**Hand-over note: radio-controlled toy spider that breathes mist**

I visited a supplier that builds toys for one large toy company. It needs a battery toy spider that travels over the floor, moves its legs, lights its eyes, plays tunes and breathes visible mist from its mouth.

- Volume: 100,000 a year. The supply contract is reopened every year, so bought parts should be catalogue types with a second source.
- Size: within 330 mm wide, 290 mm long and 110 mm high, with the legs in any position. At most 420 g with cells and an empty tank.
- Travel: smooth indoor floors, at least 0.3 m/s.
- Legs: eight. Each tip must move at least 20 mm as the toy travels.
- Handset: it exists already. It works at 2.4 GHz and has buttons for forward, reverse, mist and sound, but none for steering. The toy must still be able to turn away from a wall. Control range 10 m.
- Mist: cold to the touch, from plain water. The toy holds at least 5 ml.
- Supply: 4.5 V from alkaline AA cells (IEC LR6), at most 4 W in normal play.
- Handling, without breakage:
  - 70 N from a hand leaning on its back
  - 7 N upward at the tip of a leg, when it is snatched up
  - 7 N rearward at the tip of any leg
  - 70 N pulling a leg outward
- A child will hold the wheels or legs, if it has them in reach, while it runs. The drive must survive that.
- IEC 62115 applies. The cells sit behind a cover that opens only with a tool, and its screw must stay with the cover.

They will test samples by hand, on the floor, before they talk about anything else.

The designer's answer:

## What the floor and the child ask for

At the 420 g limit the toy weighs 4.1 N. The hard cases come from the child: 7 N on a leg tip about 110 mm from the body, and 70 N on the back. The 4 W limit allows 0.89 A at 4.5 V for motor, mist, sound and lamps together.

## Who carries the toy, and who steers it

| Choice | Option | Result |
|---|---|---|
| Travel | Legs walk | A tip sweeps 31 mm. Two strokes a cycle at 3.8 Hz give 0.24 m/s, too slow. Each leg also needs a lifting joint. |
| | **Hidden wheels, legs row in the air** | 0.37 m/s with one hinge per leg |
| Turning | Second drive motor | Even its idle current breaks the 4 W limit, which one motor, mist, sound and lamps almost use up |
| | **One motor, one rear tyre, a swivelling front wheel** | Turns whenever it reverses |
| Mist | Heater | Hot, against the brief |
| | **Piezo mesh disc** | Cold, about 0.3 A |
| Leg drive | Bars fixed to the cranks | A held bar can see 55 N |
| | **Bars driven through springs** | About 15 N at most |

The rear wheels are 34 mm across on a 58 mm track. Only the left one has a tyre. The front wheel trails its swivel by 5 mm and can swing from straight to 35° one way. Going forward, the off-centre pull holds it on the straight stop. In reverse it is thrown to the other stop. With an 83 mm wheelbase the turning radius is about 83 / tan 35° = 119 mm. The smooth right wheel slips, because both wheels are fixed to one axle.

## From motor to axle

A size 130 motor drives three stages of module 0.5: 10:32, 10:40 and 10:40, or 51.2:1.

- **Speed:** 10,500 rpm / 51.2 = 205 rpm, and 205 / 60 × π × 0.034 = 0.37 m/s.
- **Torque available:** 0.7 N mm × 51.2 × 0.8 = 29 N mm at the axle.
- **Torque needed:** rolling takes about 0.1 × 4.1 N × 17 mm = 7 N mm, and the legs at most an estimated 13 N mm.

If the wheels are held, a face-tooth clutch slips at about 20 N mm, which is 80 N mm at the axle. The motor's stall torque, near 3.6 N mm, would put up to 46 N mm on that shaft, so the clutch gives way first. Its spring is shut in between the clutch gear and a collar of the same shaft, so its 3.4 N never rubs on the case.

A hand on the back loads each rear wheel with 35 N. The 3 mm axle overhangs its bearing by 8 mm: 35 × 8 / 2.65 mm³ = 106 MPa, which is easy for steel. Three ribs under the cell bay stand 0.3 mm above the gearbox, so a harder push goes into the case that holds the axle.

## Eight legs on two bars

An idler takes the drive to a cross shaft with two opposed eccentrics of 1.3 mm throw. Each moves a yoke, and each yoke moves a bar over four legs. The lever is 10 mm, so a leg swings about ±7.5°. Legs 1 and 3 are driven inboard of their pivots and legs 2 and 4 outboard, so one bar moves neighbours in opposition.

Each relief spring is preloaded 3 mm at 2.6 N/mm, or 8 N. That is about 0.6 N at a claw. With the bar held at one stop and the yoke at its far end, it rises to 2.6 × (3 + 2.7) = 15 N. A fixed bar could see 80 × 36/40 / 1.3 = 55 N at mid-stroke, and more near the dead centres.

A pushed leg comes to rest against its notch in the chassis wall. Legs 1 and 3 have only about 5 mm between post and notch, so a 7 N push puts up to 7 × 110 / 4.8 = 160 N on the post. That acts 8.8 mm above the floor and 4.1 mm below the retainer's hold: 160 × 8.8 × 4.1 / 12.9 = 450 N mm. A 4.6 mm post, as legs 2 and 4 have, would bend to 450 / 9.3 mm³ = 48 MPa, too much for ABS. These four are therefore 5.6 mm thick up to the top of the leg: 450 / 17 mm³ = 26 MPa. Only their ends, in the retainer, are 4.6 mm. Legs 2 and 4 have about 15 mm between post and notch, so their posts see 7 × 110 / 15 = 51 N, 2.9 mm above a thicker foot: 51 × 2.9 / 9.3 mm³ = 16 MPa. When a tip is lifted, the leg's root bends over the shell's edge: 7 N × 109 mm / 32 mm³ = 24 MPa, against about 40 MPa for ABS. The eyes of legs 1 and 3 have only 3.8 mm of material beside their bores, and bend about as hard: 7 × 109 × 10 / 15.6 = 490 N mm, and 490 / 20.6 mm³ = 24 MPa.

## Cold mist from 6 ml

The tank sits in the head and is filled from below through a plugged neck. A spring presses a 5 mm wick on the back of a 16 mm mesh disc just behind the mouth. Two silicone rings grip only the disc's rim, so its middle can ring. The lid is welded on, and a membrane lets air in as water leaves. The mouth's cone drains outward.

## Pieces, and what their processes ask

At 100,000 a year, moulds suit nearly every shape.

| Pieces | Material | Process |
|---|---|---|
| Chassis, upper shell, crown, 2 fangs, 2 rear wheels | ABS, red | injection moulding |
| Battery cover, mask, 8 thighs, 8 claws, retainer, gearbox halves, disc clamp | ABS, black | injection moulding |
| 8 shins | ABS, dark red | injection moulding |
| Tank, lid | PP | injection moulding, ultrasonic weld |
| 7 gears and clutch parts, 2 eccentrics, 2 yokes, 2 bars, fork, front wheel | acetal | injection moulding |
| 2 eye lenses | PC | injection moulding |
| 2 tyres | TPE | injection moulding |
| 2 disc seals, water plug | silicone | compression moulding |
| Axle, crank shaft, clutch shaft, wheel pin | steel C10C | cold heading, knurling |
| 4 cell contacts | spring steel | stamping |
| Clutch, relief and cell springs | spring steel | coiling |
| Wick spring | stainless steel | coiling |
| Main board | FR4 | etched and populated |

Walls have about 1° of draft, ribs and bosses about 0.7°. The legs are channels open below, which avoids thick sections that would sink. Gears, yokes and bars are acetal, which slides well. Hubs have 0.6 mm notches where a gate's stub would otherwise rub.

**Bought:** motor, 28 mm speaker, slide switch, three 3 mm LEDs, cells, gear pins, 27 tapping screws, mesh disc, wick, vent membrane, ribbon, and the cover's captive screw with its insert.

## Wires that let the shell come off

No wire enters a leg. Motor, switch and cell leads are 26 AWG, the rest 28 AWG. No two of the board's six sockets are alike. The lamp leads and the red cell lead are clipped to the upper shell's ribs. These and the black cell lead have loops, so the shell lifts 45 mm before two plugs are pulled. A shelf on the gearbox keeps the disc and switch leads off the right wheel.

## Assembly and service

1. Build the gearbox with its wheels, the mist unit, and the legs (cemented) as separate units.
2. Fit switch, speaker, front fork and yokes to the chassis, then the gearbox.
3. Drop the legs on their posts, lay the bars over them and screw the retainer down.
4. Add fangs, mist unit and board.
5. Lower the finished top and drive six screws from below.
6. Fit cells, cover and plug.

For service, the six screws open the body. A ribbon lifts the cells out.

## Check against the brief

| Target | Verdict |
|---|---|
| 330 × 290 × 110 mm | Met: about 298 × 263 × 98 mm |
| 420 g | Met on an estimate of 370 g |
| 0.3 m/s | To be tested; 0.37 worked out |
| 20 mm at the tips | To be tested; 31 mm without play, an estimated 23 mm with it at low speed |
| Turning, 10 m range | To be tested; the receiver and its aerial aren't in the board's model yet, and must be laid out first |
| 5 ml, cold mist | Volume met, about 6 ml; visibility to be tested |
| 4.5 V, 4 W | To be tested; estimated 0.88 A × 4.5 V = 3.98 W |
| Eyes and tunes | Eyes met: lit lenses. Tunes to be tested: the speaker is there, the board's program isn't |
| 70 N on the back | Axle holds; gearbox, shell and cover to be tested |
| 7 N up at a tip | Root holds at 24 MPa; eyes of legs 1 and 3, also at about 24 MPa, and cemented joints to be tested |
| 7 N rearward at a tip | Posts hold, at 26 MPa for legs 1 and 3 and 16 MPa for legs 2 and 4; the eyes of legs 1 and 3 and the cemented joints to be tested |
| 70 N pull | To be tested at the cemented knee |
| Held wheels or legs | To be tested; clutch and springs give way |
| Tool-opened cover, captive screw | Met: 1.9 mm neck in a 2.1 mm hole, M2.5 thread; the rest of IEC 62115 to be tested |
| Second sources | Open for the mesh disc, the necked screw and the motor's knurled shaft, each of which needs a second maker with samples that fit; the rest are common types |

**Weak spots**

- The posts of legs 1 and 3 need the retainer's hold on their tops, and the thighs' eyes round them have walls of only 1.9 mm. Posts and eyes must stand the 7 N push before the moulds for chassis, retainer and the thighs of legs 1 and 3 are released. This is the first thing to test.
- The power budget has no margin. If samples draw more than 4 W, the board must give the mist disc or the speaker less current before release.
- The gearbox hangs 4.5 mm above the floor, which suits hard floors and not deep carpet.
- The wick lies 2 mm above the tank's floor, so about 0.5 ml may stay behind.

design.py (build123d, millimetres) builds the pieces and their assembly, and ends with product, the parts list, where each made piece names the folder of its shop programs. Its other words: bodies: what moves as one, the first standing still; joins: how the copies of a body hold; joints: a tree, each at 0 in the pose drawn; holds_by: the pair that keeps a setting, or hand, or load; flexible: thin and springy; stops: copies that meet at the end of a range; loops: pins that close a linkage; couples: gears, screws, belts and cables; rolls: how it runs on the floor; springs: their two ends; cables: drawn only; order: each copy with the way it comes from, and how far; show: about six seconds of the product at work; along: threaded on before the wire is fixed; window: a spring in windows of both bodies; in_place: wound, tied or threaded where it sits; yearly: how many are made in a year; spec: the ratings, loads, sizes and flows of such a product; turn: leaves its place by turning; lead: screwed in along its way; drives: what moves each axis. Part 1 of 3:

FILE: design.py
"""RC steam-breathing spider. z is up, +x is the spider's left, the face looks along -y."""

import math
from functools import cache

from build123d import *


# Mouldings in general
WALL = 1.6
DRAFT = 1  # degrees, on walls
FINE = 0.7  # degrees, on ribs, bosses and in bores
PLAY = 0.2  # on the diameter of a moulded running fit
BLEND = 0.8  # on the edges of the wings and the crown
CEMENT = 0.05  # bond line
SCREW_D, PILOT_D, CLEAR_D, BOSS_D = 2.2, 1.75, 2.4, 4.4  # ST2.2 tapping screws
SHORT_SCREW, LONG_SCREW = 6.5, 8  # two diameters of full thread in each boss
SIDES = (1, -1)  # left, right

# Body: each dome is (y of its top, front y, rear y, half width, height, fullness)
HEAD = (3, -45.3, 48, 36.5, 73.8, 2.8)
ABDOMEN = (84, 22.5, 154, 55.4, 96, 2.26)
EQUATOR = 22  # the domes are widest here, so that their walls have draft at the split
SPLIT = 27.5  # upper shell on chassis
BELLY = 14
FLOOR = BELLY + WALL
SHELL_WALL = 1.8
STEP = 0.7  # depth of the collar and of the nape
COLLAR_Y, COLLAR_LEAN = 37.5, 8
NAPE_Y = 25
SEAM_Y = -11  # mask on upper shell
FLANK_Y = 90
FLANK_ARCHES = ((41, 61, 0.5), (28, 51, 1))  # half length, top, relief
TAIL_GROOVE_Y, TAIL_GROOVE_W = 136, 1.6

# Battery cover, half of its plan from the front to the rear
COVER_EDGE = [[(6.6, 49.6)], [(12.4, 43)], [(20.3, 42.4), (26, 48.6), (29.8, 56.5)], [(30.2, 75), (30.2, 98), (29.5, 117), (26, 129), (19.8, 134)], [(12, 134)], [(10, 132)]]
COVER_SEAT, COVER_PROUD = -1.8, 0.7  # from the abdomen's skin
BAND_X = 13  # half width of the row of chevron plates
CHEVRON_Y = (41, 61, 78, 95, 112, 135)
CHEVRON_X, CHEVRON_SWEEP = 7, 7
CHEVRON_RISE = (0.1, 1.9)  # at a plate's front and rear
KEY_W, KEY_L = 5.6, 6  # the small ramp behind each plate
LUG_Y, LUG_D, LUG_Z = 48, 7.6, (81.5, 86.2)
TAB_X, TAB_W, TAB_Y, TAB_T, TAB_Z, TAB_TOE = 17, 4.4, 134, 1.8, (64.5, 70.5), 2.8
COVER_PIVOT = (0, 145, 78)  # the cover swings about this line as its toes slide in
COVER_RELIEF = 0.6  # behind the cover's rear edge, for that swing
HEEL_Y, HEEL_LEAN = 130.6, 20  # the last plate's rear edge is bevelled from below, so that it can't hook on the recess' rim
LUG_LEAD, CUP_LEAN = (0.6, 2), 17  # the lug's tapered foot (in, up) slides down the leaning back of its cup
LUG_SEAT_Z = LUG_Z[0] + 1.4
# The cover's screw is captive (IEC 62115): its neck floats in a hole narrower than its M2.5 thread, which runs in a brass insert
CAPTIVE_D, CAPTIVE_L, CAPTIVE_THREAD, CAPTIVE_NECK, CAPTIVE_HEAD = 2.5, 8, 3, 1.9, (4.5, 1.7)
INSERT_D, INSERT_L, INSERT_Z = 3.5, 4, 78.3
FUNNEL_Z, FUNNEL_LEAN = LUG_Z[0] - 1.8, 30  # above the insert; it catches the hanging screw's tip as the cover shuts

# Crown: its left half, in a plane that leans forward; its flank has a corner over the mask's seam
CROWN_LEAN = 35
CROWN_EDGE = [[(-1, 3.9), (2, 2.6), (5.5, 3.3), (9.3, 6), (12, 11.5), (14.3, 20), (17, 31.5)], [(17.1, 32.5), (16.3, 47), (14.9, 55.5), (12.4, 59.6), (8, 62.2), (-1, 64)]]
CROWN_RISE = 3.8
CREASE = 3.5  # the halves of crown and nose are pushed together so far, and meet in a ridge
CROWN_PEG_Y, CROWN_PEG_D = (-3, 10), 2.4
CROWN_POCKET_D = 4  # over the vestige of the mask's gate

# Face
NOSE_EDGE = [[(0, 16.5)], [(7.5, 16.5)], [(9.3, 22)], [(9.3, 62.5)], [(0, 62.5)]]
NOSE_RISE = 2.5
MOUTH_Z, MOUTH_D, MOUTH_Y = 30, 12.6, -47.6
THROAT_D, THROAT_Y = 7, -39.5  # wide enough for the whole jet
MOUTH_LAMP_Z, MOUTH_LAMP_Y = 19.6, -42.6
JAW_EDGE = [[(4.2, 10.8)], [(8.4, 14)], [(8.4, 22.5)], [(5, 23)], [(2.3, 17)]]
JAW_Y, JAW_AT = (-45.2, -47.6, -49.4), (5.6, 17.5)
# The rings round each eye: height over the head's skin, then (bearing, z) from the inner corner over the top
EYE_RINGS = (
    (-0.6, ((17, 46), (20, 52.8), (26, 58), (42, 63), (60, 63), (80, 59.5), (74, 36), (54, 32.5), (40, 33), (26, 37))),
    (2.3, ((22, 47), (24.5, 52.2), (29, 56.5), (42, 61.5), (57, 61.5), (76, 57.5), (68, 40.5), (52, 36), (39, 36), (28, 40))),
    (0.5, ((24, 46.5), (27.5, 51.6), (32.5, 56.6), (43, 59.5), (57, 59.5), (71, 56), (67, 43), (53, 39.5), (41, 39), (31, 42))),
    (2.2, ((26.5, 46.5), (30.5, 51.4), (35.5, 56.2), (44, 58), (55, 58), (65, 56), (65.5, 46), (52, 42), (42, 41.5), (33, 43.5))),
)
LID_CREASE = ((0.5, 0), (0.5, 0.4), (0.55, 0.8), (0.5, 0.9), (0.35, 0.7), (0.15, 0.2), *[(0.5, 0)] * 4)  # across the upper lid: part of the way to the lens, and its rise
EYE_AT, EYE_LOOKS, EYE_LONG = (26, -28, 48.1), (0.8, -0.55, 0.25), (11, 16.7, 2.7)
LENS_L, LENS_W, LENS_H, LENS_RIM = 20, 8.8, 2.5, 1
LAMP_D, SOCKET_D, SOCKET_L = 3, 5.4, 4.4  # 3 mm LED

# Fangs, along their own x
FANG_ROOT, FANG_ANGLE = (14, -38), 67.4
FANG_NECK, FANG_NECK_W, FANG_Z = (0.6, 4.6), 4, 19
FANG_HEAD_T, FANG_HEAD_W, FANG_SHOULDER = 1.4, 6, 0.3  # the head's shoulders slope back with the chassis' wall
FANG_BASE = [[(4.6, 19)], [(10.8, 21.3)], [(11.8, 32.6)], [(9.7, 33.9)], [(7.3, 31.7)], [(4.6, 30.6)]]
FANG_MIDDLE = [[(9, 21.5)], [(21, 24.2)], [(22, 33.4)], [(9, 32.8)]]
FANG_ROWS = (((19.4, 23.8), (21.6, 36.4), 3), ((25.1, 23.4), (29.6, 31.7), 2.8), ((31, 19.6), (35.1, 24), 2.3), ((35.4, 13.2), (38.8, 14.2), 1.7))
FANG_CORE = [[(6.2, 0)], [(33.5, 0)], [(33, 22.6), (28.4, 30), (23, 33)], [(22, 31.4)], [(9.6, 31.2)], [(6.5, 29.4)]]

# Legs, along their own x. Odd legs are driven inboard of their pivots, even legs outboard.
BAR_X = 17
PIVOTS = ((22, -25.5), (BAR_X, -8.2), (30.5, 6.8), (BAR_X, 16.5))
PIVOT_S, PIN_S = (-2, -14), (-12, -4)  # odd, even
PIVOT_D, PIVOT_EYE_D, BUSH_D, PIN_D = 4.6, 9.6, 6.6, 3.6
ODD_PIVOT_D = 5.6  # an odd leg's post, up to the top of the leg: the wall's notch is so near that a pushed leg loads it with 160 N
POSE = {1: (41, 8, -7.5, -36), -1: (29.5, 18, -8.5, -24.5)}  # degrees forward of square
TAIL_Z, TAIL_H, ROOT_W = 21.5, 5.7, 7  # a leg, where it passes the wall
TAIL_W, TAIL_FLARE, TAIL_CORE = 5, (-6, -1), (1.4, 2.4)  # further in; the groove under it is so wide and so deep
HIP_EDGE, HIP_W = [[(6.5, TAIL_Z)], [(14.5, TAIL_Z)], [(14.5, 29.6)], [(6.5, 30.6)]], 7.2
LOBE_AT, LOBE_D, LOBE_W = (19.6, 22), 14.6, 10
THIGH_EDGE = [[(17, 18)], [(24.8, 16.2), (29.2, 22), (35.6, 33.4), (40.7, 42)], [(45.5, 44.2)], [(43, 58)], [(32.4, 54)], [(31.2, 50.6), (23.3, 42.7), (16, 33.5), (12.8, 27.5)]]
THIGH_W = 7.6
KNEE_EDGE = [[(30.6, 54.2)], [(44.6, 43), (49.2, 46.2), (52.4, 51.6), (53.3, 58), (51.8, 64.3), (49.4, 68.8)], [(47.3, 70.2)]]
KNEE_W, KNEE_CREASE = 10.6, ((30.6, 54.2), (53.3, 58))
KNEE_LEVELS = ((-5.4, 1.5), (-4.3, 0.55), (-2.3, 0.15), (0, 0), (2.3, 0.15), (4.3, 0.55), (5.4, 1.5))  # across, inset
THIGH_CORE = [[(14.8, 0)], [(48, 0)], [(47.5, 66.8)], [(46, 66.6)], [(33.9, 53.6)], [(33.2, 50), (24.7, 41.6), (17.6, 32.6), (15.2, 28)]]
HIP_CORE, HIP_CORE_W = [[(8.2, 0)], [(16, 0)], [(16, 27.2)], [(8.5, 27.8)]], 2.2
# Rows: (x, z) of the lower and of the upper edge, half width
SHIN_ROWS = (((46.6, 44.2), (46.6, 64.9), 3.6), ((53.5, 45.8), (53.5, 65), 3.6), ((60.5, 47), (60.5, 64.3), 3.6), ((67.5, 47.5), (67.5, 62.5), 3.6), ((74.3, 47.3), (74.3, 60), 3.6))
SHIN_CREASE, CLAW_CREASE = 0.6, 0.38
SHIN_CORE = [[(47.9, 0)], [(73.2, 0)], [(72.6, 58.6), (66, 61), (59, 62.6), (48.4, 63)]]
SHIN_MARK_X, SHIN_MARK_D = 56, 2
TENON = [[(73.4, 49)], [(79, 48)], [(79, 60.6)], [(76.3, 60.6)], [(76.2, 58.4)], [(73.4, 58.4)]]
CLAW_ROWS = (
    ((72, 45.8), (72, 70.2), 5.1), ((80.3, 43.1), (84.1, 61.1), 5), ((87.4, 39.7), (93.2, 52.7), 4.7),
    ((95.3, 33.8), (102.4, 41.4), 4.2), ((103, 24.6), (110.1, 28.6), 3.5), ((111.2, 11), (117.4, 11.2), 2.5),
)
CLAW_ENDS = [[(74.35, 14)], [(125, 14)], [(125, 67)], [(75.7, 67)], [(74.35, 64.6)]]
CLAW_CORE = [[(70, 0)], [(113.2, 0)], [(112.6, 16.4), (107.9, 27.4), (100.4, 39.8), (91.4, 50.9), (82.6, 59), (78.5, 62.2)], [(76.15, 62.6)], [(76.1, 58.45)], [(70.5, 58.45)]]
LEG_CORE_W = 4  # at the knee's height; the legs are channels, open below

# Leg linkage
BAR_Z, BAR_T, BAR_W, PIN_EAR_D = TAIL_Z + TAIL_H + 0.2, 2, 9, 6.3
SLOT_SLANT = (10, 0, 0, -22)  # of each leg's slot in the bar: it evens their swings, and keeps the last leg off the abdomen
SLOT_PLAY, CRANK_PLAY = 0.15, 0.1  # in the acetal slots, and round the crank shaft
RETAINER_Z, RETAINER_T = BAR_Z + BAR_T + 0.2, 1.8
RETAINER_EDGE = [(10.6, -11.3), (10.6, -24), (19.5, -29.2), (23.8, -29), (26.8, -24), (31, -8), (33.5, -2), (33.3, 9), (29.5, 21), (26, 26.5)]
WIRE_X, WIRE_Z, WIRE_GATE_Y = -11, 39.5, 23.5  # the mist disc's leads are pinched between two posts of the retainer
ECCENTRIC_D, ECCENTRIC_X, ECCENTRIC_W, THROW, CRANK_PHASE = 7.4, 10.5, 4.3, 1.3, 52
CRANK_PIN_D, CRANK_HALF, SQUARE = 4, 13.8, 2.2  # the shaft's square ends clock the eccentrics
# Each eccentric works a yoke, which drives its bar through a preloaded spring. Above 8 N on the bar (0.6 N at a claw) the spring gives either way,
# at any angle of the crank, until the leg lies against its notch in the chassis' wall. The drive then bears 16 N at most.
RELIEF_SPRING = (0.6, 4.4, 12, 15)  # wire, outside, fitted, free
RELIEF_Y, RELIEF_Z, OVERTRAVEL = 29, 24.9, 0.1  # the spring's front end at mid-stroke, and its axis; from the end of the stroke to the notches
FINGER_W, FINGER_L = 2, 3  # the bar's fingers, one at each end of the spring
YOKE_W, YOKE_Z, PRONG_T, TROUGH_WALL = 3, (19, 30.2), 2.6, 1.2
YOKE_X = ECCENTRIC_X + ECCENTRIC_W + PLAY + YOKE_W / 2
SADDLE_Y = (31, 39, 53)  # the yokes slide in these

# Gear train, with places as (y, z)
MODULE, SHIFT, BACKLASH = 0.5, 0.3, 0.1
PINION_T, FIRST_T, CLUTCH_T, AXLE_T, IDLER_T, CRANK_T = 10, 32, 40, 40, 32, 36
SHAFT_D, GEAR_PIN_D, GEAR_PIN_L = 3, 2, 20
GEAR_SEAT_D, GEAR_SEAT_L, COLLAR_D, COLLAR_T = 3.4, 4.2, 4.4, 0.6  # a gear passes freely over the end of its shaft, and is pressed against a collar
GRIP, WHEEL_GRIP = 0.05, 0.03  # a pressed bore in acetal, and in ABS, is so much under its shaft, whose knurl cuts in 0.15 more
WHEEL_D, WHEEL_X, WHEEL_W = 34, 24, 10


def meshed(centre, teeth, angle):
    reach = MODULE * sum(teeth) / 2
    return centre[0] + reach * math.cos(math.radians(angle)), centre[1] + reach * math.sin(math.radians(angle))


CLUTCH_WAY, FIRST_WAY, MOTOR_WAY, IDLER_WAY, CRANK_WAY = 74, 106, 90, 146, 180
AXLE_AT = (85, WHEEL_D / 2)
CLUTCH_AT = meshed(AXLE_AT, (AXLE_T, PINION_T), CLUTCH_WAY)
FIRST_AT = meshed(CLUTCH_AT, (CLUTCH_T, PINION_T), FIRST_WAY)
MOTOR_AT = meshed(FIRST_AT, (FIRST_T, PINION_T), MOTOR_WAY)
IDLER_AT = meshed(AXLE_AT, (AXLE_T, IDLER_T), IDLER_WAY)
CRANK_AT = meshed(IDLER_AT, (IDLER_T, CRANK_T), CRANK_WAY)
GEAR_X, GEAR_W, HUB_D = 2.3, 3.5, 6.6
FIRST_X, PINION_X, CLUTCH_X, THIN_GEAR_W = 3.6, 3.3, 8.5, 2.5
GEAR_PIN_X, END_X = -1.4, 1.7
GATE_SUNK, GATE_ARC = 0.6, 90  # room for a gate's vestige: its depth, and the degrees of its notch in a hub's running face
PIN_SEAT_D, PIN_END_PLAY = GEAR_PIN_D + 0.05, 0.4  # the pins are trapped between plate and tub
DOGS, DOG_D, DOG_H = 6, (4, 8), 0.8
# The clutch's spring is shut in between its gear and a collar of the turning shaft, so that its 3.4 N don't rub on the case
CLUTCH_SHAFT_D, CLUTCH_COLLAR_X, CLUTCH_END_X, CLUTCH_END_PLAY = 2.5, (16.6, 17.4), 19.8, 0.1
CLUTCH_SPRING = (0.5, 5.6, CLUTCH_COLLAR_X[0] - CLUTCH_X - THIN_GEAR_W, 8.4)  # wire, outside, fitted, free

# Gearbox: plate on the right, tub on the left
BOX_SPLIT, BOX_NOSE_X, BOX_X, BOX_WALL, BOX_R = 1.5, 9, 20, 1.4, 3.2
BOX_DEEP = [(64.5, 4.5), (96, 4.5), (102.5, 22), (102.5, 61.5), (71, 61.5), (64.5, 43)]
BOX_NOSE = [(40.5, 16), (74, 16), (74, 42.6), (40.5, 42.6)]
BOX_SCREWS, BOX_PILOT_X = [(43.7, 39.4), (99.3, 58.3), (67.7, 7.7)], LONG_SCREW + 0.6
SPIGOT_D, SPIGOT_H = 4, 0.6  # the tub's screw bosses enter the plate
EARS, EAR_Z, EAR_W, EAR_T = ((-4.5, 43.8), (-4.5, 99), (12.1, 60.3)), 21.9, 5.8, 1.8
SHELF_X, SHELF_Y, SHELF_Z = -26, (68, 94), (36, 37.5)  # carries the wires over the right wheel
GUARD_X, GUARD_Y = -19, 47.5  # and over the right eccentric
BOX_RIB_Y, BOX_RIB_Z = (76, 87, 98), BOX_DEEP[3][1] + 0.3  # under the cell bay: a push on the back goes straight into the gearbox
HUB_X, AXLE_HALF, AXLE_TUBE_D = 21.2, 32, 8.6
MOTOR_D, MOTOR_FLATS, MOTOR_L, MOTOR_SHAFT_D, MOTOR_SHAFT_L = 20.1, 15.1, 25, 2, 9  # size 130
CRUSH, CRUSH_W, CRUSH_Y = 0.04, (0.8, 0.3), 3.5  # ribs with parallel crests, so wide at the back and at the mouth, centre the motor in its cup
TYRE_SEAT_D, TYRE_W, TREADS = 29, 6.5, 24
TYRE_STRETCH, RING_H, RING_W = 0.5, 0.7, 1.6  # a ring on the rim lies in a groove of the tyre

# Chassis
HEAD_TUB = ((SPLIT, 0), (15, 0.7), (BELLY, 1.6))  # z, inset
ABDOMEN_TUB = ((SPLIT, 0), (22, 1.2), (17, 4), (BELLY, 8))
TOWERS = ((27.5, -1.6, 45), (26, 41, 45), (34.5, 128, 36))  # x, y, top
TOWER_D, TOWER_BORE, TOWER_CUP = 7.1, 4.7, 1
WELL_Y, WELL_W, WELL_L, WELL_Z, WELL_R = 5, 33, 34, 6, 5  # the front wheel's housing
ARCH_X, ARCH_L = (20, 36), 37  # rear wheel openings
SPEAKER_Y, SPEAKER_Z = 118.5, FLOOR + 0.8
GRILLE_D, GRILLE_RINGS = 2, (5.3, 10.3)
TIE_AT, TIE_SLOT = (27, 116), (8, 4.5)
SWITCH_AT, SWITCH_Z, SWITCH_PITCH, SWITCH_TRAVEL, SWITCH_LEVER = (-21.5, 55.5), 21.8, 15, 3, 9  # size SS-12F15

# Electrics
BOARD_AT, BOARD_SIZE, BOARD_R, BOARD_HOLE_X = (0, 121, 30), (56, 32, 1.2), 2, 19
# No two sockets are alike: JST PH of 2, 6 and 3 ways, EH of 3 and 2 ways, ZH of 2 ways. x and y of pin 1, and the step to the next wire
SOCKETS = {"mist": (-24, -12, 2), "lamps": (-16.5, -12, 2), "motor": (11, -12, 4), "switch": (-0.5, -12, 2.5), "supply": (20, 11.5, 2.5), "speaker": (22, -12, 1.5)}
PLUG_H, THIN_WIRE, THICK_WIRE = 6, 0.8, 1.1
# The upper shell carries its own leads, pinched in the slots of a comb in the head and of the ribs under the cell bay
LAMP_LANES, COMB_Y, COMB_Z, CLIP_DEPTH = (-10.5, -7.5, -4.5), 20, 58, 2.2
MOTOR_TAG_Y, SPEAKER_TAG_X, SWITCH_T, LEAD_X, LEAD_L = 6.6, 8.8, 0.4, 1.25, 4

# Speaker, as sold
SPEAKER_D = 28  # outside diameter
SPEAKER_H = 5  # depth over all
SPEAKER_RIM = 2  # width of the gasket on the rim
SPEAKER_RIM_H = 0.6  # gasket thickness
SPEAKER_TRAY = 2.6  # basket depth, rim to floor
SPEAKER_FLOOR = 22  # diameter of the basket's floor
SPEAKER_CUP = 13.5  # magnet cup diameter
SPEAKER_VENT = 2.2  # vents in the floor

SWIVEL_Y, TRAIL, SWIVEL_RANGE = -3, 5, 35
SWIVEL_D, SWIVEL_TOP, SWIVEL_TAPER = 5, 41, 3  # a tapered post that carries the head on its point
CASTOR_D, CASTOR_W, FORK_W, FORK_Z = 21, 6, 10, (21.6, 24)
FRONT_RIM_D, FRONT_TYRE_W, FRONT_STRETCH = 17.4, 4.4, 0.3  # the tyre's side grip drags the smooth rear wheel round in a turn
SLEEVE_Z, SKID_Z = FORK_Z[1] + 0.3, WELL_Z + WALL + 0.3  # the post's lower bearing; until that is on, the fork stands on its skids and its tiller
TILLER_W, TILLER_L, TILLER_STOP = 3, 20.5, 19  # the straight stop lies so far behind the swivel, and half the post's play outward

# Mist unit
TANK_Y, TANK_W, TANK_Z, TANK_WALL = (-32, -13.3), 18.6, (24, 53), 1.5
SHEAR, SHEAR_L, SPIGOT_L = 0.15, 1, 2  # the lid's ultrasonic shear joint: so much a side melts, over that length of its spigot
NECK_Y, NECK_D, FILLER_D = -26, 7.6, 5
TANK_SCREW_Y, TANK_FOOT_Z = -17.5, 17.5
VENT_Z, VENT_D, VENT_PATCH = 48.5, 1.5, (6, 0.2)  # lets air in as the water goes, and no water out
DISC_D, DISC_T, SEAL_D, SEAL_T, SEAL_BORE, SQUEEZE = 16, 0.7, 19.4, 1.2, 13, 0.25
SEAT_D, SEAT_DEPTH, CLAMP_D, CLAMP_T, CLAMP_SCREW_X = 20, DISC_T + 2 * (SEAL_T - SQUEEZE), 23, 1.8, 13.4
CLAMP_PAD, SPRAY_D = 0.6, 8
DISC_PAD_R, LEAD_SLOT_W = 5.5, 2.4  # the leads are soldered to the disc's dry face, inside the seals, and leave through the clamp
DISC_Y = TANK_Y[0] - SEAT_DEPTH / 2
WICK_D, WICK_L = 5, 13
WICK_SPRING = (0.3, 4.6, TANK_Y[1] - DISC_Y - DISC_T / 2 - WICK_L, 11)  # wire, outside, fitted, free

# Cell bay for three AA cells, IEC LR6
CELL_D, CELL_L, CELL_PITCH, CELL_Z = 14.3, 50.3, 15, 73
BAY_Y, BAY_W, BAY_Z = (60, 117), 46, CELL_Z - 7.35
RIBBON_Y, RIBBON_W, RIBBON_T = 81.5, 8, 0.2  # it runs under the cells, and lifts them out
CONTACT_T, CONTACT_H, CONTACT_W, CONTACT_TAG = 0.4, 13, 11, (3.2, 6)
CONTACT_R, TAG_HOLE_D, TAG_HOLE_AT = 0.4, 1, (0, -4.3)
BARB, BARB_Z = 0.4, (6, 9)  # on each edge of a contact
RAIL = 0.85  # before a contact's face: the shortest plus pip, 1.0, still reaches it
CELL_SPRING = (0.5, 5.5, BAY_Y[1] - BAY_Y[0] - CELL_L - 2 * CONTACT_T, 11)  # wire, outside, fitted, free

UP = (Align.CENTER, Align.CENTER, Align.MIN)
SIDE_VIEW = Plane.XZ  # sketches in (x, z)
ACROSS = Plane.YZ  # sketches in (y, z), pulled along x


def rise(angle):
    return math.tan(math.radians(angle))


def block(x0, x1, y0, y1, z0, z1):
    return Solid.make_box(abs(x1 - x0), abs(y1 - y0), abs(z1 - z0), Plane((min(x0, x1), min(y0, y1), min(z0, z1))))


def cone(d, start, end, at=(0, 0), draft=FINE, on=Plane.XY):
    """A boss or a core pin: d across at start, and wider by its draft toward end."""
    way = Plane(on.from_local_coords((*at, start)), on.x_dir, on.z_dir * math.copysign(1, end - start))
    long = abs(end - start)
    return Solid.make_cone(d / 2, d / 2 + long * rise(draft), long, way) if draft else Solid.make_cylinder(d / 2, long, way)


def pilot(mouth, end, at, on=Plane.XY):
    """The cored hole for a tapping screw."""
    return cone(PILOT_D + 0.05, mouth, end, at, -0.5, on)


def inset(runs, by):
    """The same outline, further in. An outline is a list of runs: a corner, or the points of a curve."""
    points = [Vector(*p) for run in runs for p in run]
    turn = math.copysign(1, sum(a.cross(b).Z for a, b in zip(points, points[1:] + points[:1])))
    moved = []
    for before, p, after in zip(points[-1:] + points, points, points[1:] + points[:1]):
        a, b = (Vector(-v.Y, v.X).normalized() * turn for v in (p - before, after - p))
        moved.append(p + (a + b) * (by / (1 + a.dot(b))))
    moved = iter(moved)
    return [[tuple(next(moved))[:2] for _ in run] for run in runs]


def closed(runs):
    edges = []
    for run, following in zip(runs, runs[1:] + runs[:1]):
        if len(run) > 1:
            edges.append(Edge.make_spline(run))
        if (run[-1] - following[0]).length > 1e-6:
            edges.append(Edge.make_line(run[-1], following[0]))
    return Wire(edges)


def layered(runs, levels, on=Plane.XY):
    """A solid through one outline at several levels (height, inset)."""
    return Solid.make_loft([closed([[on.from_local_coords((*p, high)) for p in run] for run in inset(runs, by)]) for high, by in levels], True)


def drafted(runs, start, end, draft=DRAFT, on=Plane.XY):
    """An outline pulled from start to end, and narrower there by its draft."""
    return layered(runs, ((start, 0), (end, abs(end - start) * rise(draft))), on)


def corners(*points):
    return [[p] for p in points]


def oblong(x0, x1, y0, y1):
    return corners((x0, y0), (x1, y0), (x1, y1), (x0, y1))


def mirrored(runs):
    return [[(-x, y) for x, y in run[::-1]] for run in runs[::-1]]


def both_halves(runs):
    return runs + [run for run in mirrored(runs) if run[0][0]]


def both_sides(solid):
    return [solid, solid.mirror(Plane.YZ)]


def girth(form, z, grow=0):
    """A dome's ellipse at height z: its middle y, half length and half width."""
    top_y, front, rear, half, height, full = form
    part = (1 - abs((z - EQUATOR) / (height + grow - EQUATOR)) ** full) ** (1 / full)
    return top_y + ((front + rear) / 2 - top_y) * part, ((rear - front) / 2 + grow) * part, (half + grow) * part


def ellipse(form, z, y, long, half):
    return Wire([Edge.make_ellipse(long, half, Plane((0, y, z), (0, 1 if form == HEAD else -1, 0), (0, 0, 1)))])


@cache
def dome(form, grow=0):
    """The head or the abdomen as a solid, grown or shrunk all over."""
    height, full = form[4:]
    slopes = [math.radians(a) for a in range(-12, 88, 9)]
    levels = [EQUATOR + (height + grow - EQUATOR) * math.sin(a) / (abs(math.sin(a)) ** full + math.cos(a) ** full) ** (1 / full) for a in slopes]
    return Solid.make_loft([ellipse(form, z, *girth(form, z, grow)) for z in levels])


def on_dome(form, bearing, z, grow):
    y, long, half = girth(form, z, grow)
    return Vector(half * math.sin(math.radians(bearing)), y - long * math.cos(math.radians(bearing)), z)


def dome_height(form, x, y, grow=0):
    low, high = EQUATOR, form[4] + grow
    while high - low > 1e-4:
        z = (low + high) / 2
        middle, long, half = girth(form, z, grow)
        low, high = (z, high) if (x / half) ** 2 + ((y - middle) / long) ** 2 < 1 else (low, z)
    return low


def behind(y, lean):
    """All that lies behind a plane through y at the split, which leans back by so many degrees."""
    return drafted(corners((y - SPLIT * rise(lean), 0), (170, 0), (170, 110), (y + (110 - SPLIT) * rise(lean), 110)), -70, 70, 0, ACROSS)


def pad(runs, width, bevel=0.9):
    """A plate about the side view's plane, with drafted and bevelled edges."""
    flat = width / 2 - bevel
    return layered(runs, ((-width / 2, bevel + 0.1), (-flat, 0.1), (0, 0), (flat, 0.1), (width / 2, bevel + 0.1)), SIDE_VIEW)


def crease(start, end, width, slope):
    """Four facets that meet, on each side, in a ridge from start to end."""
    way = Vector(end[0] - start[0], 0, end[1] - start[1])
    side = width / 2 - 30 * rise(slope)
    section = corners((width / 2, 0), (side, 30), (-side, 30), (-width / 2, 0), (-side, -30), (side, -30))
    return drafted(section, -20, way.length + 20, 0, Plane((start[0], 0, start[1]), (0, 1, 0), way))


def limb_section(low, high, half, ridge):
    """A leg's section: widest at its ridge, with a crowned back and round shoulders."""
    low, high = Vector(low[0], 0, low[1]), Vector(high[0], 0, high[1])
    up = (high - low).normalized()
    wide, narrow = Vector(0, half, 0), Vector(0, 0.88 * half, 0)
    middle, shoulder = low + (high - low) * ridge, high - up * 0.26 * half
    points = [shoulder + narrow, middle + wide, low + narrow, low - narrow, middle - wide, shoulder - narrow]
    section = Face(Wire([*(Edge.make_line(a, b) for a, b in zip(points, points[1:])), Edge.make_three_point_arc(points[-1], high, points[0])]))
    return section.fillet_2d(0.3 * half, section.vertices().sort_by(Axis(low, up))[-2:]).outer_wire()


def limb(rows, ridge):
    return Solid.make_loft([limb_section(*row, ridge) for row in rows])


def channel(runs, width, at, taper=0, grow=0):
    """The room inside a limb: so wide at one point (x, z), wider downward by its draft and narrower outward by its taper."""
    half = lambda x, z: width / 2 + grow + (at[1] - z) * rise(FINE) - (x - at[0]) * rise(taper)
    return Solid.make_loft([closed([[Vector(x, side * half(x, z), z) for x, z in run] for run in inset(runs, -grow)]) for side in SIDES], True)


# Legs and fangs


def thigh_core(grow=0):
    return [channel(THIGH_CORE, LEG_CORE_W, KNEE_CREASE[1], grow=grow), channel(HIP_CORE, HIP_CORE_W, HIP_CORE[-1][0], grow=grow)]


def knee_socket(grow=0):
    """The shin's end lies between the knee's cheeks."""
    (x, low), (_, high), half = SHIN_ROWS[1]
    half, gap = half + CEMENT + grow, CEMENT + grow
    ridge, shoulder = low + (high - low) * SHIN_CREASE, high - 0.26 * half + 2 * gap
    section = both_halves(corners((half + ridge * rise(0.5), 0), (half, ridge), (0.89 * half, shoulder), (0.45 * half, high + gap)))
    return drafted(section, SHIN_ROWS[0][0][0] - gap, x + 3, 0, ACROSS)


def shin_core(grow=0):
    return channel(SHIN_CORE, LEG_CORE_W - 0.4, KNEE_CREASE[1], grow=grow)


def claw_core(grow=0):
    return channel(CLAW_CORE, LEG_CORE_W, TENON[4][0], 2.3, grow)


def fang_core(grow=0):
    return channel(FANG_CORE, 2.2, FANG_CORE[-1][0], 1.8, grow)


@cache
def thigh_body():
    with BuildPart() as thigh:
        add(pad(THIGH_EDGE, THIGH_W))
        add(pad(HIP_EDGE, HIP_W, 0.5))
        add(layered(KNEE_EDGE, KNEE_LEVELS, SIDE_VIEW) & crease(*KNEE_CREASE, KNEE_W, 1.8))
        rim = LOBE_D / 2
        with BuildPart(mode=Mode.PRIVATE) as lobe:
            with BuildSketch(Plane.XY.offset(LOBE_AT[1])):
                with Locations((LOBE_AT[0], 0)):
                    Polygon((0, -LOBE_W / 2 - 0.1), (rim - 0.9, -LOBE_W / 2 - 0.1), (rim - 0.1, 0.8 - LOBE_W / 2), (rim, 0), (rim - 0.1, LOBE_W / 2 - 0.8), (rim - 0.9, LOBE_W / 2 + 0.1), (0, LOBE_W / 2 + 0.1), align=None)
            revolve(axis=Axis((LOBE_AT[0], 0, LOBE_AT[1]), (0, 1, 0)))
        add(lobe.part & crease((LOBE_AT[0] - rim, LOBE_AT[1] + 2), (LOBE_AT[0] + rim, LOBE_AT[1] - 2), LOBE_W, 4))
        add([*thigh_core(), knee_socket()], mode=Mode.SUBTRACT)
    return thigh.part


def tail_core(kind, grow=0):
    """The groove under a tail, which stops short of the pivot's eye."""
    (wide, deep), pivot, rim, hip = TAIL_CORE, PIVOT_S[kind], PIVOT_EYE_D / 2 - 0.4, HIP_CORE[0][0][0] + 1
    runs, top = [(pivot + rim + 2, hip)] + [(PIN_S[0] - 0.7, pivot - rim)] * (not kind), TAIL_Z + deep
    return [channel(corners((x0 - 0.3, 0), (x1 + 0.3, 0), (x1, top), (x0, top)), wide, (x0, top), grow=grow) for x0, x1 in runs]


def thigh(kind):
    """The tail inside the body has an eye for the pivot post and a pin for the leg bar."""
    pivot, pin, top = PIVOT_S[kind], PIN_S[kind], TAIL_Z + TAIL_H
    inner, outer, rim = min(pivot, pin), HIP_EDGE[0][0][0] + 1, PIVOT_EYE_D / 2
    with BuildPart() as leg:
        with BuildSketch(Plane.XY.offset(TAIL_Z)):
            edge = [(inner, TAIL_W / 2), (TAIL_FLARE[0], TAIL_W / 2), (TAIL_FLARE[1], ROOT_W / 2), (outer, ROOT_W / 2)]
            Polygon(*[(x, -y) for x, y in edge], *edge[::-1], align=None)
            with Locations((inner, 0)):
                Circle(TAIL_W / 2)
            with Locations((pivot, 0)):
                Circle(rim)
        extrude(amount=TAIL_H)
        add(layered(oblong(inner - 6, outer + 1, TAIL_Z, top), [(y, abs(y) * rise(FINE)) for y in (-rim - 1, 0, rim + 1)], SIDE_VIEW), mode=Mode.INTERSECT)
        add(thigh_body())
        with Locations((pin, 0, top - 1)):
            Cylinder(PIN_D / 2, BAR_T + 1, align=UP)
        chamfer(leg.edges().filter_by(GeomType.CIRCLE).filter_by(lambda e: abs(e.radius - PIN_D / 2) < 1e-6).sort_by(Axis.Z)[-1], 0.3)
        add([cone((ODD_PIVOT_D, PIVOT_D)[kind] + PLAY, TAIL_Z - 1, top + 1, (pivot, 0), 0), *tail_core(kind)], mode=Mode.SUBTRACT)
    return leg.part


def make_odd_thigh():
    return thigh(0)


def make_even_thigh():
    return thigh(1)


def make_shin():
    with BuildPart() as shin:
        add(limb(SHIN_ROWS, SHIN_CREASE))
        add(shin_core(), mode=Mode.SUBTRACT)
        add(channel(TENON, LEG_CORE_W - 2 * CEMENT, TENON[4][0], 2.3))
        with Locations((SHIN_MARK_X, 0, SHIN_ROWS[1][1][1])):
            Cylinder(SHIN_MARK_D / 2, 6, mode=Mode.SUBTRACT)
    return shin.part


def make_claw():
    with BuildPart() as claw:
        add(limb(CLAW_ROWS, CLAW_CREASE))
        add(layered(CLAW_ENDS, ((-6, 0.1), (0, 0), (6, 0.1)), SIDE_VIEW), mode=Mode.INTERSECT)
        add(claw_core(), mode=Mode.SUBTRACT)
    return claw.part


def make_fang():
    inner, outer = FANG_NECK
    with BuildPart() as fang:
        add(pad(FANG_BASE, 6.4, 0.7))
        add(pad(FANG_MIDDLE, 4.8, 0.5))
        add(limb(FANG_ROWS, CLAW_CREASE))
        add(fang_core(), mode=Mode.SUBTRACT)
        with BuildSketch(Plane.XY.offset(FANG_Z)):  # neck and head, trapped in the chassis
            with Locations(((inner + outer + 0.8) / 2, 0)):
                Rectangle(outer + 0.8 - inner, FANG_NECK_W)
            half = [(inner, FANG_NECK_W / 2), (inner - FANG_SHOULDER, FANG_HEAD_W / 2), (inner - FANG_HEAD_T, FANG_HEAD_W / 2)]
            Polygon(*half, *[(x, -y) for x, y in half[::-1]], align=None)
        extrude(amount=SPLIT - 0.1 - FANG_Z)
    return fang.part


# Upper shell, battery cover, crown and mask

SCREW_TOWERS = [(side * x, y, top) for x, y, top in TOWERS for side in SIDES]
CROWN_PLANE = Plane((0, 0, 0), (1, 0, 0), (0, -math.sin(math.radians(CROWN_LEAN)), math.cos(math.radians(CROWN_LEAN))))
EYE = Plane(EYE_AT, Vector(EYE_LONG).project_to_plane(Plane((0, 0, 0), z_dir=EYE_LOOKS)), EYE_LOOKS)
EYES = {1: EYE, -1: Plane(*((-v.X, v.Y, v.Z) for v in (EYE.origin, EYE.x_dir, EYE.z_dir)))}
BAY_FLOOR_Z, RIBBON_X = BAY_Z - 0.85 * SHELL_WALL, 1.6 - BAY_W / 2
# Contacts: middle x, y of the wall behind, the way they face, width
CONTACTS = ((-CELL_PITCH, BAY_Y[0], 1, CONTACT_W), (CELL_PITCH, BAY_Y[1], -1, CONTACT_W), (CELL_PITCH / 2, BAY_Y[0], 1, CONTACT_W + CELL_PITCH), (-CELL_PITCH / 2, BAY_Y[1], -1, CONTACT_W + CELL_PITCH))


def cover_plan(grow, draft=DRAFT, relief=0):
    """The cover's outline as a prism that narrows upward, or widens if the draft is negative. Its rear edge lies further back by relief."""
    edge = [[(x, y + relief * (y > BAY_Y[1])) for x, y in run] for run in COVER_EDGE]
    return drafted(inset(both_halves(edge), -grow), 66, 102, draft)


def cell_bay(grow=0):
    """The pocket for the cells, which widens upward; with grow, its outside."""
    return drafted(oblong(-BAY_W / 2 - grow, BAY_W / 2 + grow, BAY_Y[0] - grow, BAY_Y[1] + grow), BAY_Z - grow, 100, -FINE)


def lug_cup(grow=0):
    r, floor, high = LUG_D / 2 + 0.25 + grow, LUG_Z[0] - grow, 12
    side, back = high * rise(DRAFT), high * rise(CUP_LEAN)
    rings = ((floor, LUG_Y, r + 0.05, r), (floor + high, LUG_Y + (back - side) / 2, r + 0.05 + (back + side) / 2, r + side))
    return Solid.make_loft([ellipse(ABDOMEN, *ring) for ring in rings], True)


def wire_clips(y, z, *lanes):
    """Slots in a rib's lower edge; each lane is (x, width)."""
    return [drafted(oblong(x - wide / 2, x + wide / 2, y - 2, y + 2), z + CLIP_DEPTH, z - 1, -DRAFT) for x, wide in lanes]


def tab_windows():
    return [drafted(oblong(side * TAB_X - TAB_W / 2 - 0.4, side * TAB_X + TAB_W / 2 + 0.4, TAB_Y - 6, TAB_Y + COVER_RELIEF + 0.1), TAB_Z[0] + 1, 95, -FINE) for side in SIDES]


def toes(grow=0):
    """They hang from the cover's rear edge and slant back under the shell."""
    (low, knee), back = TAB_Z, TAB_Y - 0.05 + grow
    front = back - TAB_T - 4 * grow
    side_view = corners((front - 0.1, knee + 6), (front, knee - 0.5), (front + TAB_TOE, low), (back + TAB_TOE, low), (back, knee), (back - 0.1, knee + 6))
    return both_sides(drafted(side_view, TAB_X - TAB_W / 2 - 2 * grow, TAB_X + TAB_W / 2 + 2 * grow, 0, ACROSS))


@cache
def shell_room(deep=SHELL_WALL):
    """What lies so far under the skin of the upper shell and of its recesses."""
    with BuildPart() as room:
        add([dome(ABDOMEN, -deep), dome(HEAD, -deep)])
        add(cover_plan(deep + 0.5, -FINE) - dome(ABDOMEN, COVER_SEAT - deep * 0.85), mode=Mode.SUBTRACT)
        add([cell_bay(deep * 0.85), lug_cup(deep * 0.85)], mode=Mode.SUBTRACT)
    return room.part


def crown_pegs(grow=0):
    tops = [CROWN_PLANE.to_local_coords(Vector(0, y, dome_height(HEAD, 0, y))) for y in CROWN_PEG_Y]
    return [cone(CROWN_PEG_D + grow, p.Z - 2.4, p.Z + 1.6, (0, p.Y), 0, CROWN_PLANE) for p in tops]


def make_upper_shell():
    with BuildPart() as shell:
        add([dome(ABDOMEN, -STEP), dome(HEAD, -STEP)])  # collar and nape
        add(dome(ABDOMEN) & (behind(COLLAR_Y, COLLAR_LEAN) - drafted(oblong(-17, 17, 30, 56), 60, 100, -DRAFT)))
        add(dome(HEAD) - behind(NAPE_Y, -2))
        for half, top, relief in FLANK_ARCHES:
            arch = [[(FLANK_Y - half, 20), (FLANK_Y - 0.72 * half, 0.27 * 20 + 0.73 * top), (FLANK_Y, top), (FLANK_Y + 0.72 * half, 0.27 * 20 + 0.73 * top), (FLANK_Y + half, 20)]]
            add(dome(ABDOMEN, relief) & drafted(arch, -70, 70, 0, ACROSS))
        add(behind(SEAM_Y, DRAFT), mode=Mode.INTERSECT)
        add(block(-70, 70, -60, 170, 0, SPLIT), mode=Mode.SUBTRACT)
        add(block(-TAIL_GROOVE_W / 2, TAIL_GROOVE_W / 2, TAIL_GROOVE_Y, 170, 20, 100) - dome(ABDOMEN, -STEP), mode=Mode.SUBTRACT)
        add(cover_plan(0.15, -FINE, COVER_RELIEF) - dome(ABDOMEN, COVER_SEAT), mode=Mode.SUBTRACT)
        add([cell_bay(), lug_cup()], mode=Mode.SUBTRACT)
        add(shell_room(), mode=Mode.SUBTRACT)
        add(tab_windows() + toes(0.2), mode=Mode.SUBTRACT)
        # Screw bosses
        posts = [cone(BOSS_D, top, 80, (x, y), 0.5) for x, y, top in SCREW_TOWERS]
        comb = drafted(oblong(LAMP_LANES[0] - 2.2, LAMP_LANES[-1] + 2.2, COMB_Y - 0.5, COMB_Y + 0.5), COMB_Z, 80, -0.5)
        add(shell_room(1.3) & Compound([*posts, comb]))
        add(cone(2 * INSERT_D, INSERT_Z - INSERT_L, LUG_Z[0] - 0.5, (0, LUG_Y)))
        add([drafted(oblong(-BAY_W / 2, BAY_W / 2, y - 0.55, y + 0.55), BAY_Z - 1, BOX_RIB_Z) for y in BOX_RIB_Y])
        pairs = [(x, 2 * THIN_WIRE) for x in LAMP_LANES]
        add(wire_clips(COMB_Y, COMB_Z, *pairs), mode=Mode.SUBTRACT)
        for y in BOX_RIB_Y:
            add(wire_clips(y, BOX_RIB_Z, *pairs, (-CELL_PITCH, THICK_WIRE)), mode=Mode.SUBTRACT)
        roofs = [dome_height(HEAD if y < NAPE_Y else ABDOMEN, x, y, -SHELL_WALL - 1) for x, y, _ in SCREW_TOWERS]
        add([pilot(top, min(roof, top + 16), (x, y)) for (x, y, top), roof in zip(SCREW_TOWERS, roofs)], mode=Mode.SUBTRACT)
        # The insert is set from inside, so that the screw draws it against a shoulder
        add([cone(INSERT_D, INSERT_Z, INSERT_Z - INSERT_L - 1, (0, LUG_Y), 0), cone(CAPTIVE_D + 0.4, FUNNEL_Z, INSERT_Z - 1, (0, LUG_Y))], mode=Mode.SUBTRACT)
        add(cone(CAPTIVE_D + 0.4, FUNNEL_Z, LUG_Z[0] + 0.1, (0, LUG_Y), FUNNEL_LEAN), mode=Mode.SUBTRACT)
        with BuildSketch(Plane.XY.offset(66)):  # for the crown's pegs
            with Locations(*[(0, y + 0.6) for y in CROWN_PEG_Y]):
                SlotOverall(5.2, CROWN_PEG_D + 0.1, rotation=90)
        extrude(amount=10, mode=Mode.SUBTRACT)
        # Ribs between the cells, and rails that the contacts are pressed down between
        ahead, aft = RIBBON_Y - RIBBON_W / 2 - 0.3, RIBBON_Y + RIBBON_W / 2 + 0.3
        for side in SIDES:
            for run in ((BAY_Y[0] + 7, ahead - 1), (aft + 1, BAY_Y[1] - 9)):
                add(drafted(oblong(side * CELL_PITCH / 2 - 1.4, side * CELL_PITCH / 2 + 1.4, *run), BAY_Z - 0.2, BAY_Z + 3, 14))
        add(block(RIBBON_X - 1.2, RIBBON_X, ahead, aft, BAY_FLOOR_Z - 1, BAY_Z + 1), mode=Mode.SUBTRACT)  # the ribbon's end goes through the floor
        rails = [drafted(oblong(x + side * (wide / 2 - 1.1), x + side * (wide / 2 + 1.4), y - way * 0.6, y + way * (CONTACT_T + RAIL)), BAY_Z - 0.2, BAY_Z + CONTACT_H, 0.5) for x, y, way, wide in CONTACTS for side in SIDES]
        add(rails)
        add([block(x - (wide + PLAY) / 2, x + (wide + PLAY) / 2, y, y + way * (CONTACT_T + 0.1), BAY_Z, 85) for x, y, way, wide in CONTACTS], mode=Mode.SUBTRACT)
        add([block(x - 1.8, x + 1.8, y, y + way * 1.1, BAY_Z - 3, BAY_Z + 0.1) for x, y, way, _ in CONTACTS[:2]], mode=Mode.SUBTRACT)
    return shell.part


def chevron(front, rear):
    """One plate of the cover's middle row: it rises toward its rear edge, and its flanks slope down to the wings."""
    sections, start = [], front - CHEVRON_SWEEP - 1
    for part in (0, 1 / 3, 2 / 3, 1):
        y = start + (rear + 0.5 - start) * part
        lift = CHEVRON_RISE[0] + (CHEVRON_RISE[1] - CHEVRON_RISE[0]) * max(y - front, -2) / (rear - front)
        top, edge = dome_height(ABDOMEN, 0, y) + lift, dome_height(ABDOMEN, BAND_X + 1, y) + 0.4 * lift - 0.7
        sections.append(closed([[Vector(x, y, z)] for (x, z), in both_halves(corners((BAND_X + 1, 60), (BAND_X + 1, edge), (CHEVRON_X, top - 0.25)))]))
    edge = lambda y: [(CHEVRON_X, y), (BAND_X + 0.6, y - CHEVRON_SWEEP)]
    plan = both_halves(corners(*edge(front - 0.8), *edge(rear)[::-1]))
    return Solid.make_loft(sections) & layered(plan, ((65, -0.2), (100, 0.2)))


def key(y):
    """A ramp from one plate's rear edge down into the next plate."""
    top, foot = dome_height(ABDOMEN, 0, y) + CHEVRON_RISE[1] - 0.45, dome_height(ABDOMEN, 0, y + KEY_L) + 0.2
    ramp = corners((y - 1, top - 0.6), (y - 0.3, top), (y + KEY_L, foot), (y + KEY_L, 70), (y - 1, 70))
    return drafted(ramp, -KEY_W, KEY_W, 0, ACROSS) & drafted(oblong(-KEY_W / 2, KEY_W / 2, y - 3, y + KEY_L + 2), foot - 4, top + 3, 3)


def heel_bevel(grow=0):
    z, slope = dome_height(ABDOMEN, 0, HEEL_Y, COVER_SEAT + 0.1), rise(HEEL_LEAN)
    wedge = corners((HEEL_Y - 5 * slope - grow, z - 5), (TAB_Y, z - 5), (TAB_Y, z + 5), (HEEL_Y + 5 * slope - grow, z + 5))
    return drafted(wedge, 0.7 - BAND_X, BAND_X - 0.7, 0, ACROSS)


def make_battery_cover():
    with BuildPart() as cover:
        for front, rear in zip(CHEVRON_Y, CHEVRON_Y[1:]):
            add(chevron(front, rear))
        for y in CHEVRON_Y[1:-1]:
            add(key(y))
        add(cover_plan(-0.1, 0.5), mode=Mode.INTERSECT)
        for seam in both_sides(drafted(oblong(BAND_X - 1, BAND_X + 3, 30, 145), 62, 102, -0.5)):  # between the plates and the wings
            add(seam - dome(ABDOMEN, -0.4), mode=Mode.SUBTRACT)
        wing = (dome(ABDOMEN, COVER_PROUD) & drafted(oblong(BAND_X - 0.5, 40, 30, 145), 58, 102) & cover_plan(-0.05, 0.5)).solid()
        add(both_sides(wing.fillet(BLEND, wing.faces().sort_by(Axis.Z)[-1].edges())))
        add([dome(ABDOMEN, COVER_SEAT + 0.1), heel_bevel()], mode=Mode.SUBTRACT)
        with BuildSketch(Plane.XZ.offset(-LUG_Y)):
            r, (low, high), (narrower, waist) = LUG_D / 2, LUG_Z, LUG_LEAD
            Polygon((0, low), (r - narrower, low), (r + 0.05, low + waist), (r, high), (0, high), align=None)
        revolve(axis=Axis((0, LUG_Y, 0), (0, 0, 1)))
        add([cone(CAPTIVE_HEAD[0] + 0.3, LUG_SEAT_Z, 95, (0, LUG_Y)), cone(CAPTIVE_NECK + PLAY, low - 1, LUG_SEAT_Z + 1, (0, LUG_Y), 0)], mode=Mode.SUBTRACT)
        # Ribs that keep the cells down, and toes that hook under the shell
        ribs = [drafted(oblong(-20, 20, y - 0.5, y + 0.5), CELL_Z + CELL_D / 2 + 0.45, 98, -0.5) for y in (72, 102)]
        add(dome(ABDOMEN, COVER_SEAT + 0.6) & Compound(ribs + toes()))
    return cover.part

def nose_ridge(grow=0):
    """It runs up under the crown's front lip."""
    outline = layered(both_halves(NOSE_EDGE), ((26, -0.2 - grow), (52, 0.25 - grow)), SIDE_VIEW)
    return both_sides(dome(HEAD, NOSE_RISE + grow).moved(Location((-CREASE, 0, 0))) & outline & block(0, 20, -60, 0, 0, 80))


def crown_pocket(grow=0):
    p = CROWN_PLANE.to_local_coords(Vector(0, SEAM_Y, dome_height(HEAD, 0, SEAM_Y)))
    return cone(CROWN_POCKET_D + 2 * grow, p.Z + 3, p.Z - 3, (0, p.Y), DRAFT, CROWN_PLANE) & dome(HEAD, 2 * CEMENT + GATE_SUNK + grow)


def make_crown():
    """Built with z along its draw."""
    with BuildPart() as crown:
        slope = dome(HEAD, CROWN_RISE).moved(Location((-CREASE, 0, 0))).rotate(Axis((0, 0, HEAD[4]), (0, 1, 0)), 3)
        sides = layered(CROWN_EDGE, ((34, -0.9), (76, 0.3)), CROWN_PLANE)
        add(CROWN_PLANE.to_local_coords(slope & sides & block(0, 30, -50, 50, 50, 90)))
        back = crown.faces().filter_by(GeomType.BSPLINE).sort_by(SortBy.AREA)[-1]
        fillet(back.edges().filter_by(lambda e: e.center().X > 0.3), BLEND)
        add(CROWN_PLANE.to_local_coords(nose_ridge(2 * CEMENT)[0]), mode=Mode.SUBTRACT)
        mirror(about=Plane.YZ)
        add(CROWN_PLANE.to_local_coords(dome(HEAD, 2 * CEMENT)), mode=Mode.SUBTRACT)
        add(CROWN_PLANE.to_local_coords(crown_pocket()), mode=Mode.SUBTRACT)
        add([CROWN_PLANE.to_local_coords(peg) for peg in crown_pegs()])
    return crown.part


def almond(long, wide, high, on=Plane.XY):
    at = lambda x, y: on.from_local_coords((x, y, high))
    return Wire([Edge.make_three_point_arc(at(-side * long / 2, 0), at(0, side * wide / 2), at(side * long / 2, 0)) for side in SIDES])


def eye_surround():
    """Brow, furrow and lids, from the skin to the flat seat of the lens."""
    ring = lambda p: closed([p[:3], p[2:6], [*p[6:], p[0]]])
    rings = [[on_dome(HEAD, *place, grow) for place in places] for grow, places in EYE_RINGS]
    a, b = LENS_L / 2 + 0.6, LENS_W / 2 + 0.4
    way = math.copysign(1, EYE.y_dir.Z)
    seat = [EYE.from_local_coords((x * a, way * y * b)) for x, y in ((-1, 0), (-0.8, 0.42), (-0.55, 0.74), (0, 1), (0.55, 0.76), (1, 0.1), (1, -0.1), (0.55, -0.76), (0, -1), (-0.55, -0.74))]
    root = [EYE.from_local_coords((0.7 * p.X, 0.7 * p.Y, -14)) for p in map(EYE.to_local_coords, rings[0])]
    lid = [p + (q - p) * part + EYE.z_dir * up for p, q, (part, up) in zip(rings[-1], seat, LID_CREASE)]
    return Solid.make_loft([ring(p) for p in (root, *rings, lid, seat)], True)


def funnel(grow=0):
    """The mouth: a cone from the lips to the throat, which drains outward."""
    slope = math.degrees(math.atan((MOUTH_D - THROAT_D) / 2 / (THROAT_Y - MOUTH_Y)))
    return cone(THROAT_D + grow, -THROAT_Y - grow / 2, -MOUTH_Y + (2 if grow < 1 else -2), (0, MOUTH_Z), slope, SIDE_VIEW)


def jaw():
    rear, front, tip = JAW_Y
    middle = Vector(JAW_AT[0], 0, JAW_AT[1])
    levels = ((rear, 1), (front, 0.96), (tip, 0.3))
    return Solid.make_loft([closed([[middle + (Vector(x, 0, z) - middle) * size + Vector(0, y, 0)] for (x, z), in JAW_EDGE]) for y, size in levels], True)


def under_mask(grow=0):
    """The mask's lower edge rises toward the rear by its draft."""
    return drafted(corners((-60, 0), (0, 0), (0, SPLIT + grow + 46 * rise(0.5)), (-46, SPLIT + grow), (-60, SPLIT + grow)), -50, 50, 0, ACROSS)


def jaw_cores(grow=0):
    return both_sides(cone(2.6 + 2 * grow, grow - JAW_Y[1], 41, (JAW_AT[0], JAW_AT[1] + 1), DRAFT, SIDE_VIEW))


def eye_windows():
    """Cored from the sides; the lens's socket leans through each."""
    x, y, z = EYE.from_local_coords((0, 0, -0.95))
    return both_sides(cone(SOCKET_D + 0.35, x - 4, x + 7, (y, z), on=ACROSS))


def make_mask():
    with BuildPart() as mask:
        add(dome(HEAD))
        add(both_sides(eye_surround()))
        add(behind(SEAM_Y - CEMENT, DRAFT), mode=Mode.SUBTRACT)
        add(under_mask(), mode=Mode.SUBTRACT)
        add(nose_ridge())
        add(dome(HEAD, -WALL), mode=Mode.SUBTRACT)
        add(both_sides(jaw()))
        add(funnel(2.4))
        add(cone(SOCKET_D, -MOUTH_LAMP_Y, 45, (0, MOUTH_LAMP_Z), 0, SIDE_VIEW))
        add([funnel(), cone(THROAT_D - 0.4, 36, 42, (0, MOUTH_Z), 0, SIDE_VIEW), cone(LAMP_D + 2 * CEMENT, 40, 50, (0, MOUTH_LAMP_Z), 0, SIDE_VIEW)], mode=Mode.SUBTRACT)
        add(eye_windows() + jaw_cores(), mode=Mode.SUBTRACT)
        # Tongues that find the upper shell's inside
        for x0, x1, z0, z1 in ((31.6, 32.8, 31, 35), (3, 9, 68.6, 69.8)):
            add(both_sides(dome(HEAD, -0.6) & layered(oblong(x0, x1, z0, z1), ((-SEAM_Y - 2.5, 0.1), (-SEAM_Y + 14, -0.1)), SIDE_VIEW)))
    return mask.part


def make_eye_lens():
    with BuildPart() as lens:
        extrude(Face(almond(LENS_L, LENS_W, 0)), LENS_RIM, (0, 0, 1))
        add(Solid.make_loft([almond(LENS_L * size, LENS_W * size, LENS_RIM + (LENS_H - LENS_RIM) * (1 - size ** 2)) for size in (1, 0.8, 0.55, 0.25)]))
        Box(LENS_L - 0.8, 2 * LENS_W, 3 * LENS_H, mode=Mode.INTERSECT)  # blunt corners
        with BuildSketch():  # socket for the lamp
            Circle(SOCKET_D / 2)
            Circle(LAMP_D / 2 + CEMENT, mode=Mode.SUBTRACT)
        extrude(amount=-SOCKET_L)
    return lens.part


# Chassis

POSTS = [(side * x, y) for x, y in PIVOTS for side in SIDES]
LEGS = [(side, number) for side in SIDES for number in range(len(PIVOTS))]
BAR_SHIFT = {side: side * THROW * math.cos(math.radians(CRANK_PHASE)) for side in SIDES}  # from the middle of the stroke
TROUGH_Z = RELIEF_Z - RELIEF_SPRING[1] / 2 - 0.1  # the floor under a relief spring


def leg_angle(side, number, shift):
    """Degrees forward of square, once the leg's bar has moved back by shift."""
    lever, slant = PIN_S[number % 2] - PIVOT_S[number % 2], math.radians(SLOT_SLANT[number])
    return math.degrees(slant + math.asin(math.sin(math.radians(POSE[side][number]) - slant) - shift * math.cos(slant) / lever))


def bar_range(side, more=0):
    return [-THROW - more - BAR_SHIFT[side], THROW + more - BAR_SHIFT[side]]


def pivot_place(side, number, shift=0):
    """A leg's pivot, with x along the leg."""
    x, y = PIVOTS[number]
    return Pos(side * x, y) * Rot(0, 0, 90 - side * (90 + leg_angle(side, number, shift)))


def leg_place(side, number):
    """A leg's own frame as the toy stands."""
    return pivot_place(side, number) * Pos(-PIVOT_S[number % 2], 0)


def fang_place(side):
    return Pos(side * FANG_ROOT[0], FANG_ROOT[1]) * Rot(0, 0, 90 - side * (90 + FANG_ANGLE))


def rounded(width, length, radius, at, start, end, draft=DRAFT, on=Plane.XY):
    """A rounded rectangle pulled from start to end, and narrower there by its draft."""
    with BuildPart() as prism:
        with BuildSketch(on.offset(start)):
            with Locations(at):
                RectangleRounded(width, length, radius)
        extrude(amount=end - start, taper=draft)
    return prism.part


@cache
def tub(deep=0):
    """The chassis as a solid; with deep, what lies so far inside its skin."""
    bowls = []
    for form, levels, sunk in ((HEAD, HEAD_TUB, 0.1), (ABDOMEN, ABDOMEN_TUB, 0.2)):
        y, long, half = girth(form, SPLIT, -sunk)
        rows = [(SPLIT + bool(deep), levels[0][1]), *((z + deep * 0.45, by) for z, by in levels[1:-1] if z + deep * 0.45 > BELLY + deep), (BELLY + deep, levels[-1][1] - deep * 0.55)]
        bowls.append(Solid.make_loft([ellipse(form, z, y, long - by - deep, half - by - deep) for z, by in rows], True))
    return bowls[0].fuse(bowls[1], rounded(WELL_W - 2 * deep, WELL_L - 2 * deep, WELL_R - deep, (0, WELL_Y), FLOOR + 0.5, WELL_Z + deep, 2))


def leg_notch(side, number, grow):
    """Its flanks lie along the leg's root at both ends of the swing, and stop a leg that is pushed."""
    start, end, half = (3, 10)[number % 2], 8 - PIVOT_S[number % 2], ROOT_W / 2 + (0.1, 0.03)[number % 2] + grow
    ends = sorted(bar_range(side, OVERTRAVEL), key=lambda shift: -side * leg_angle(side, number, shift))
    flanks = [[tuple((pivot_place(side, number, shift) * Pos(s, way * half)).position)[:2] for s in (start, end)] for shift, way in zip(ends, (-1, 1))]
    return drafted(corners(*flanks[0], *flanks[1][::-1]), TAIL_Z - 0.2 - grow, SPLIT + 2, -0.5)


def rim_notches(grow=0):
    """Where the legs, the fangs and the nose pass the chassis' wall."""
    half = FANG_NECK_W / 2 + CEMENT + grow
    fang = drafted(oblong(-1, 6, -half, half), FANG_Z - grow, SPLIT + 2, -0.5).moved(fang_place(1))
    nose = drafted(inset(both_halves(NOSE_EDGE[:3] + corners((9.5, SPLIT + 2))), -0.4 - grow), 41, 50, 0, SIDE_VIEW)
    return [*(leg_notch(*leg, grow) for leg in LEGS), *both_sides(fang), nose]


def tower_bores(grow=0):
    return [cone(TOWER_BORE + 2 * grow, top - 1.6 + grow, 10, (x, y), 0.5) for x, y, top in SCREW_TOWERS] + [cone(TOWER_BORE + 2 * grow, TANK_FOOT_Z - WALL + grow, 10, (0, TANK_SCREW_Y))]


def fork_point(x, y, angle):
    """A point of the front fork, once it has swung so far."""
    p = Vector(x, y).rotate(Axis.Z, angle)
    return p.X, SWIVEL_Y + p.Y
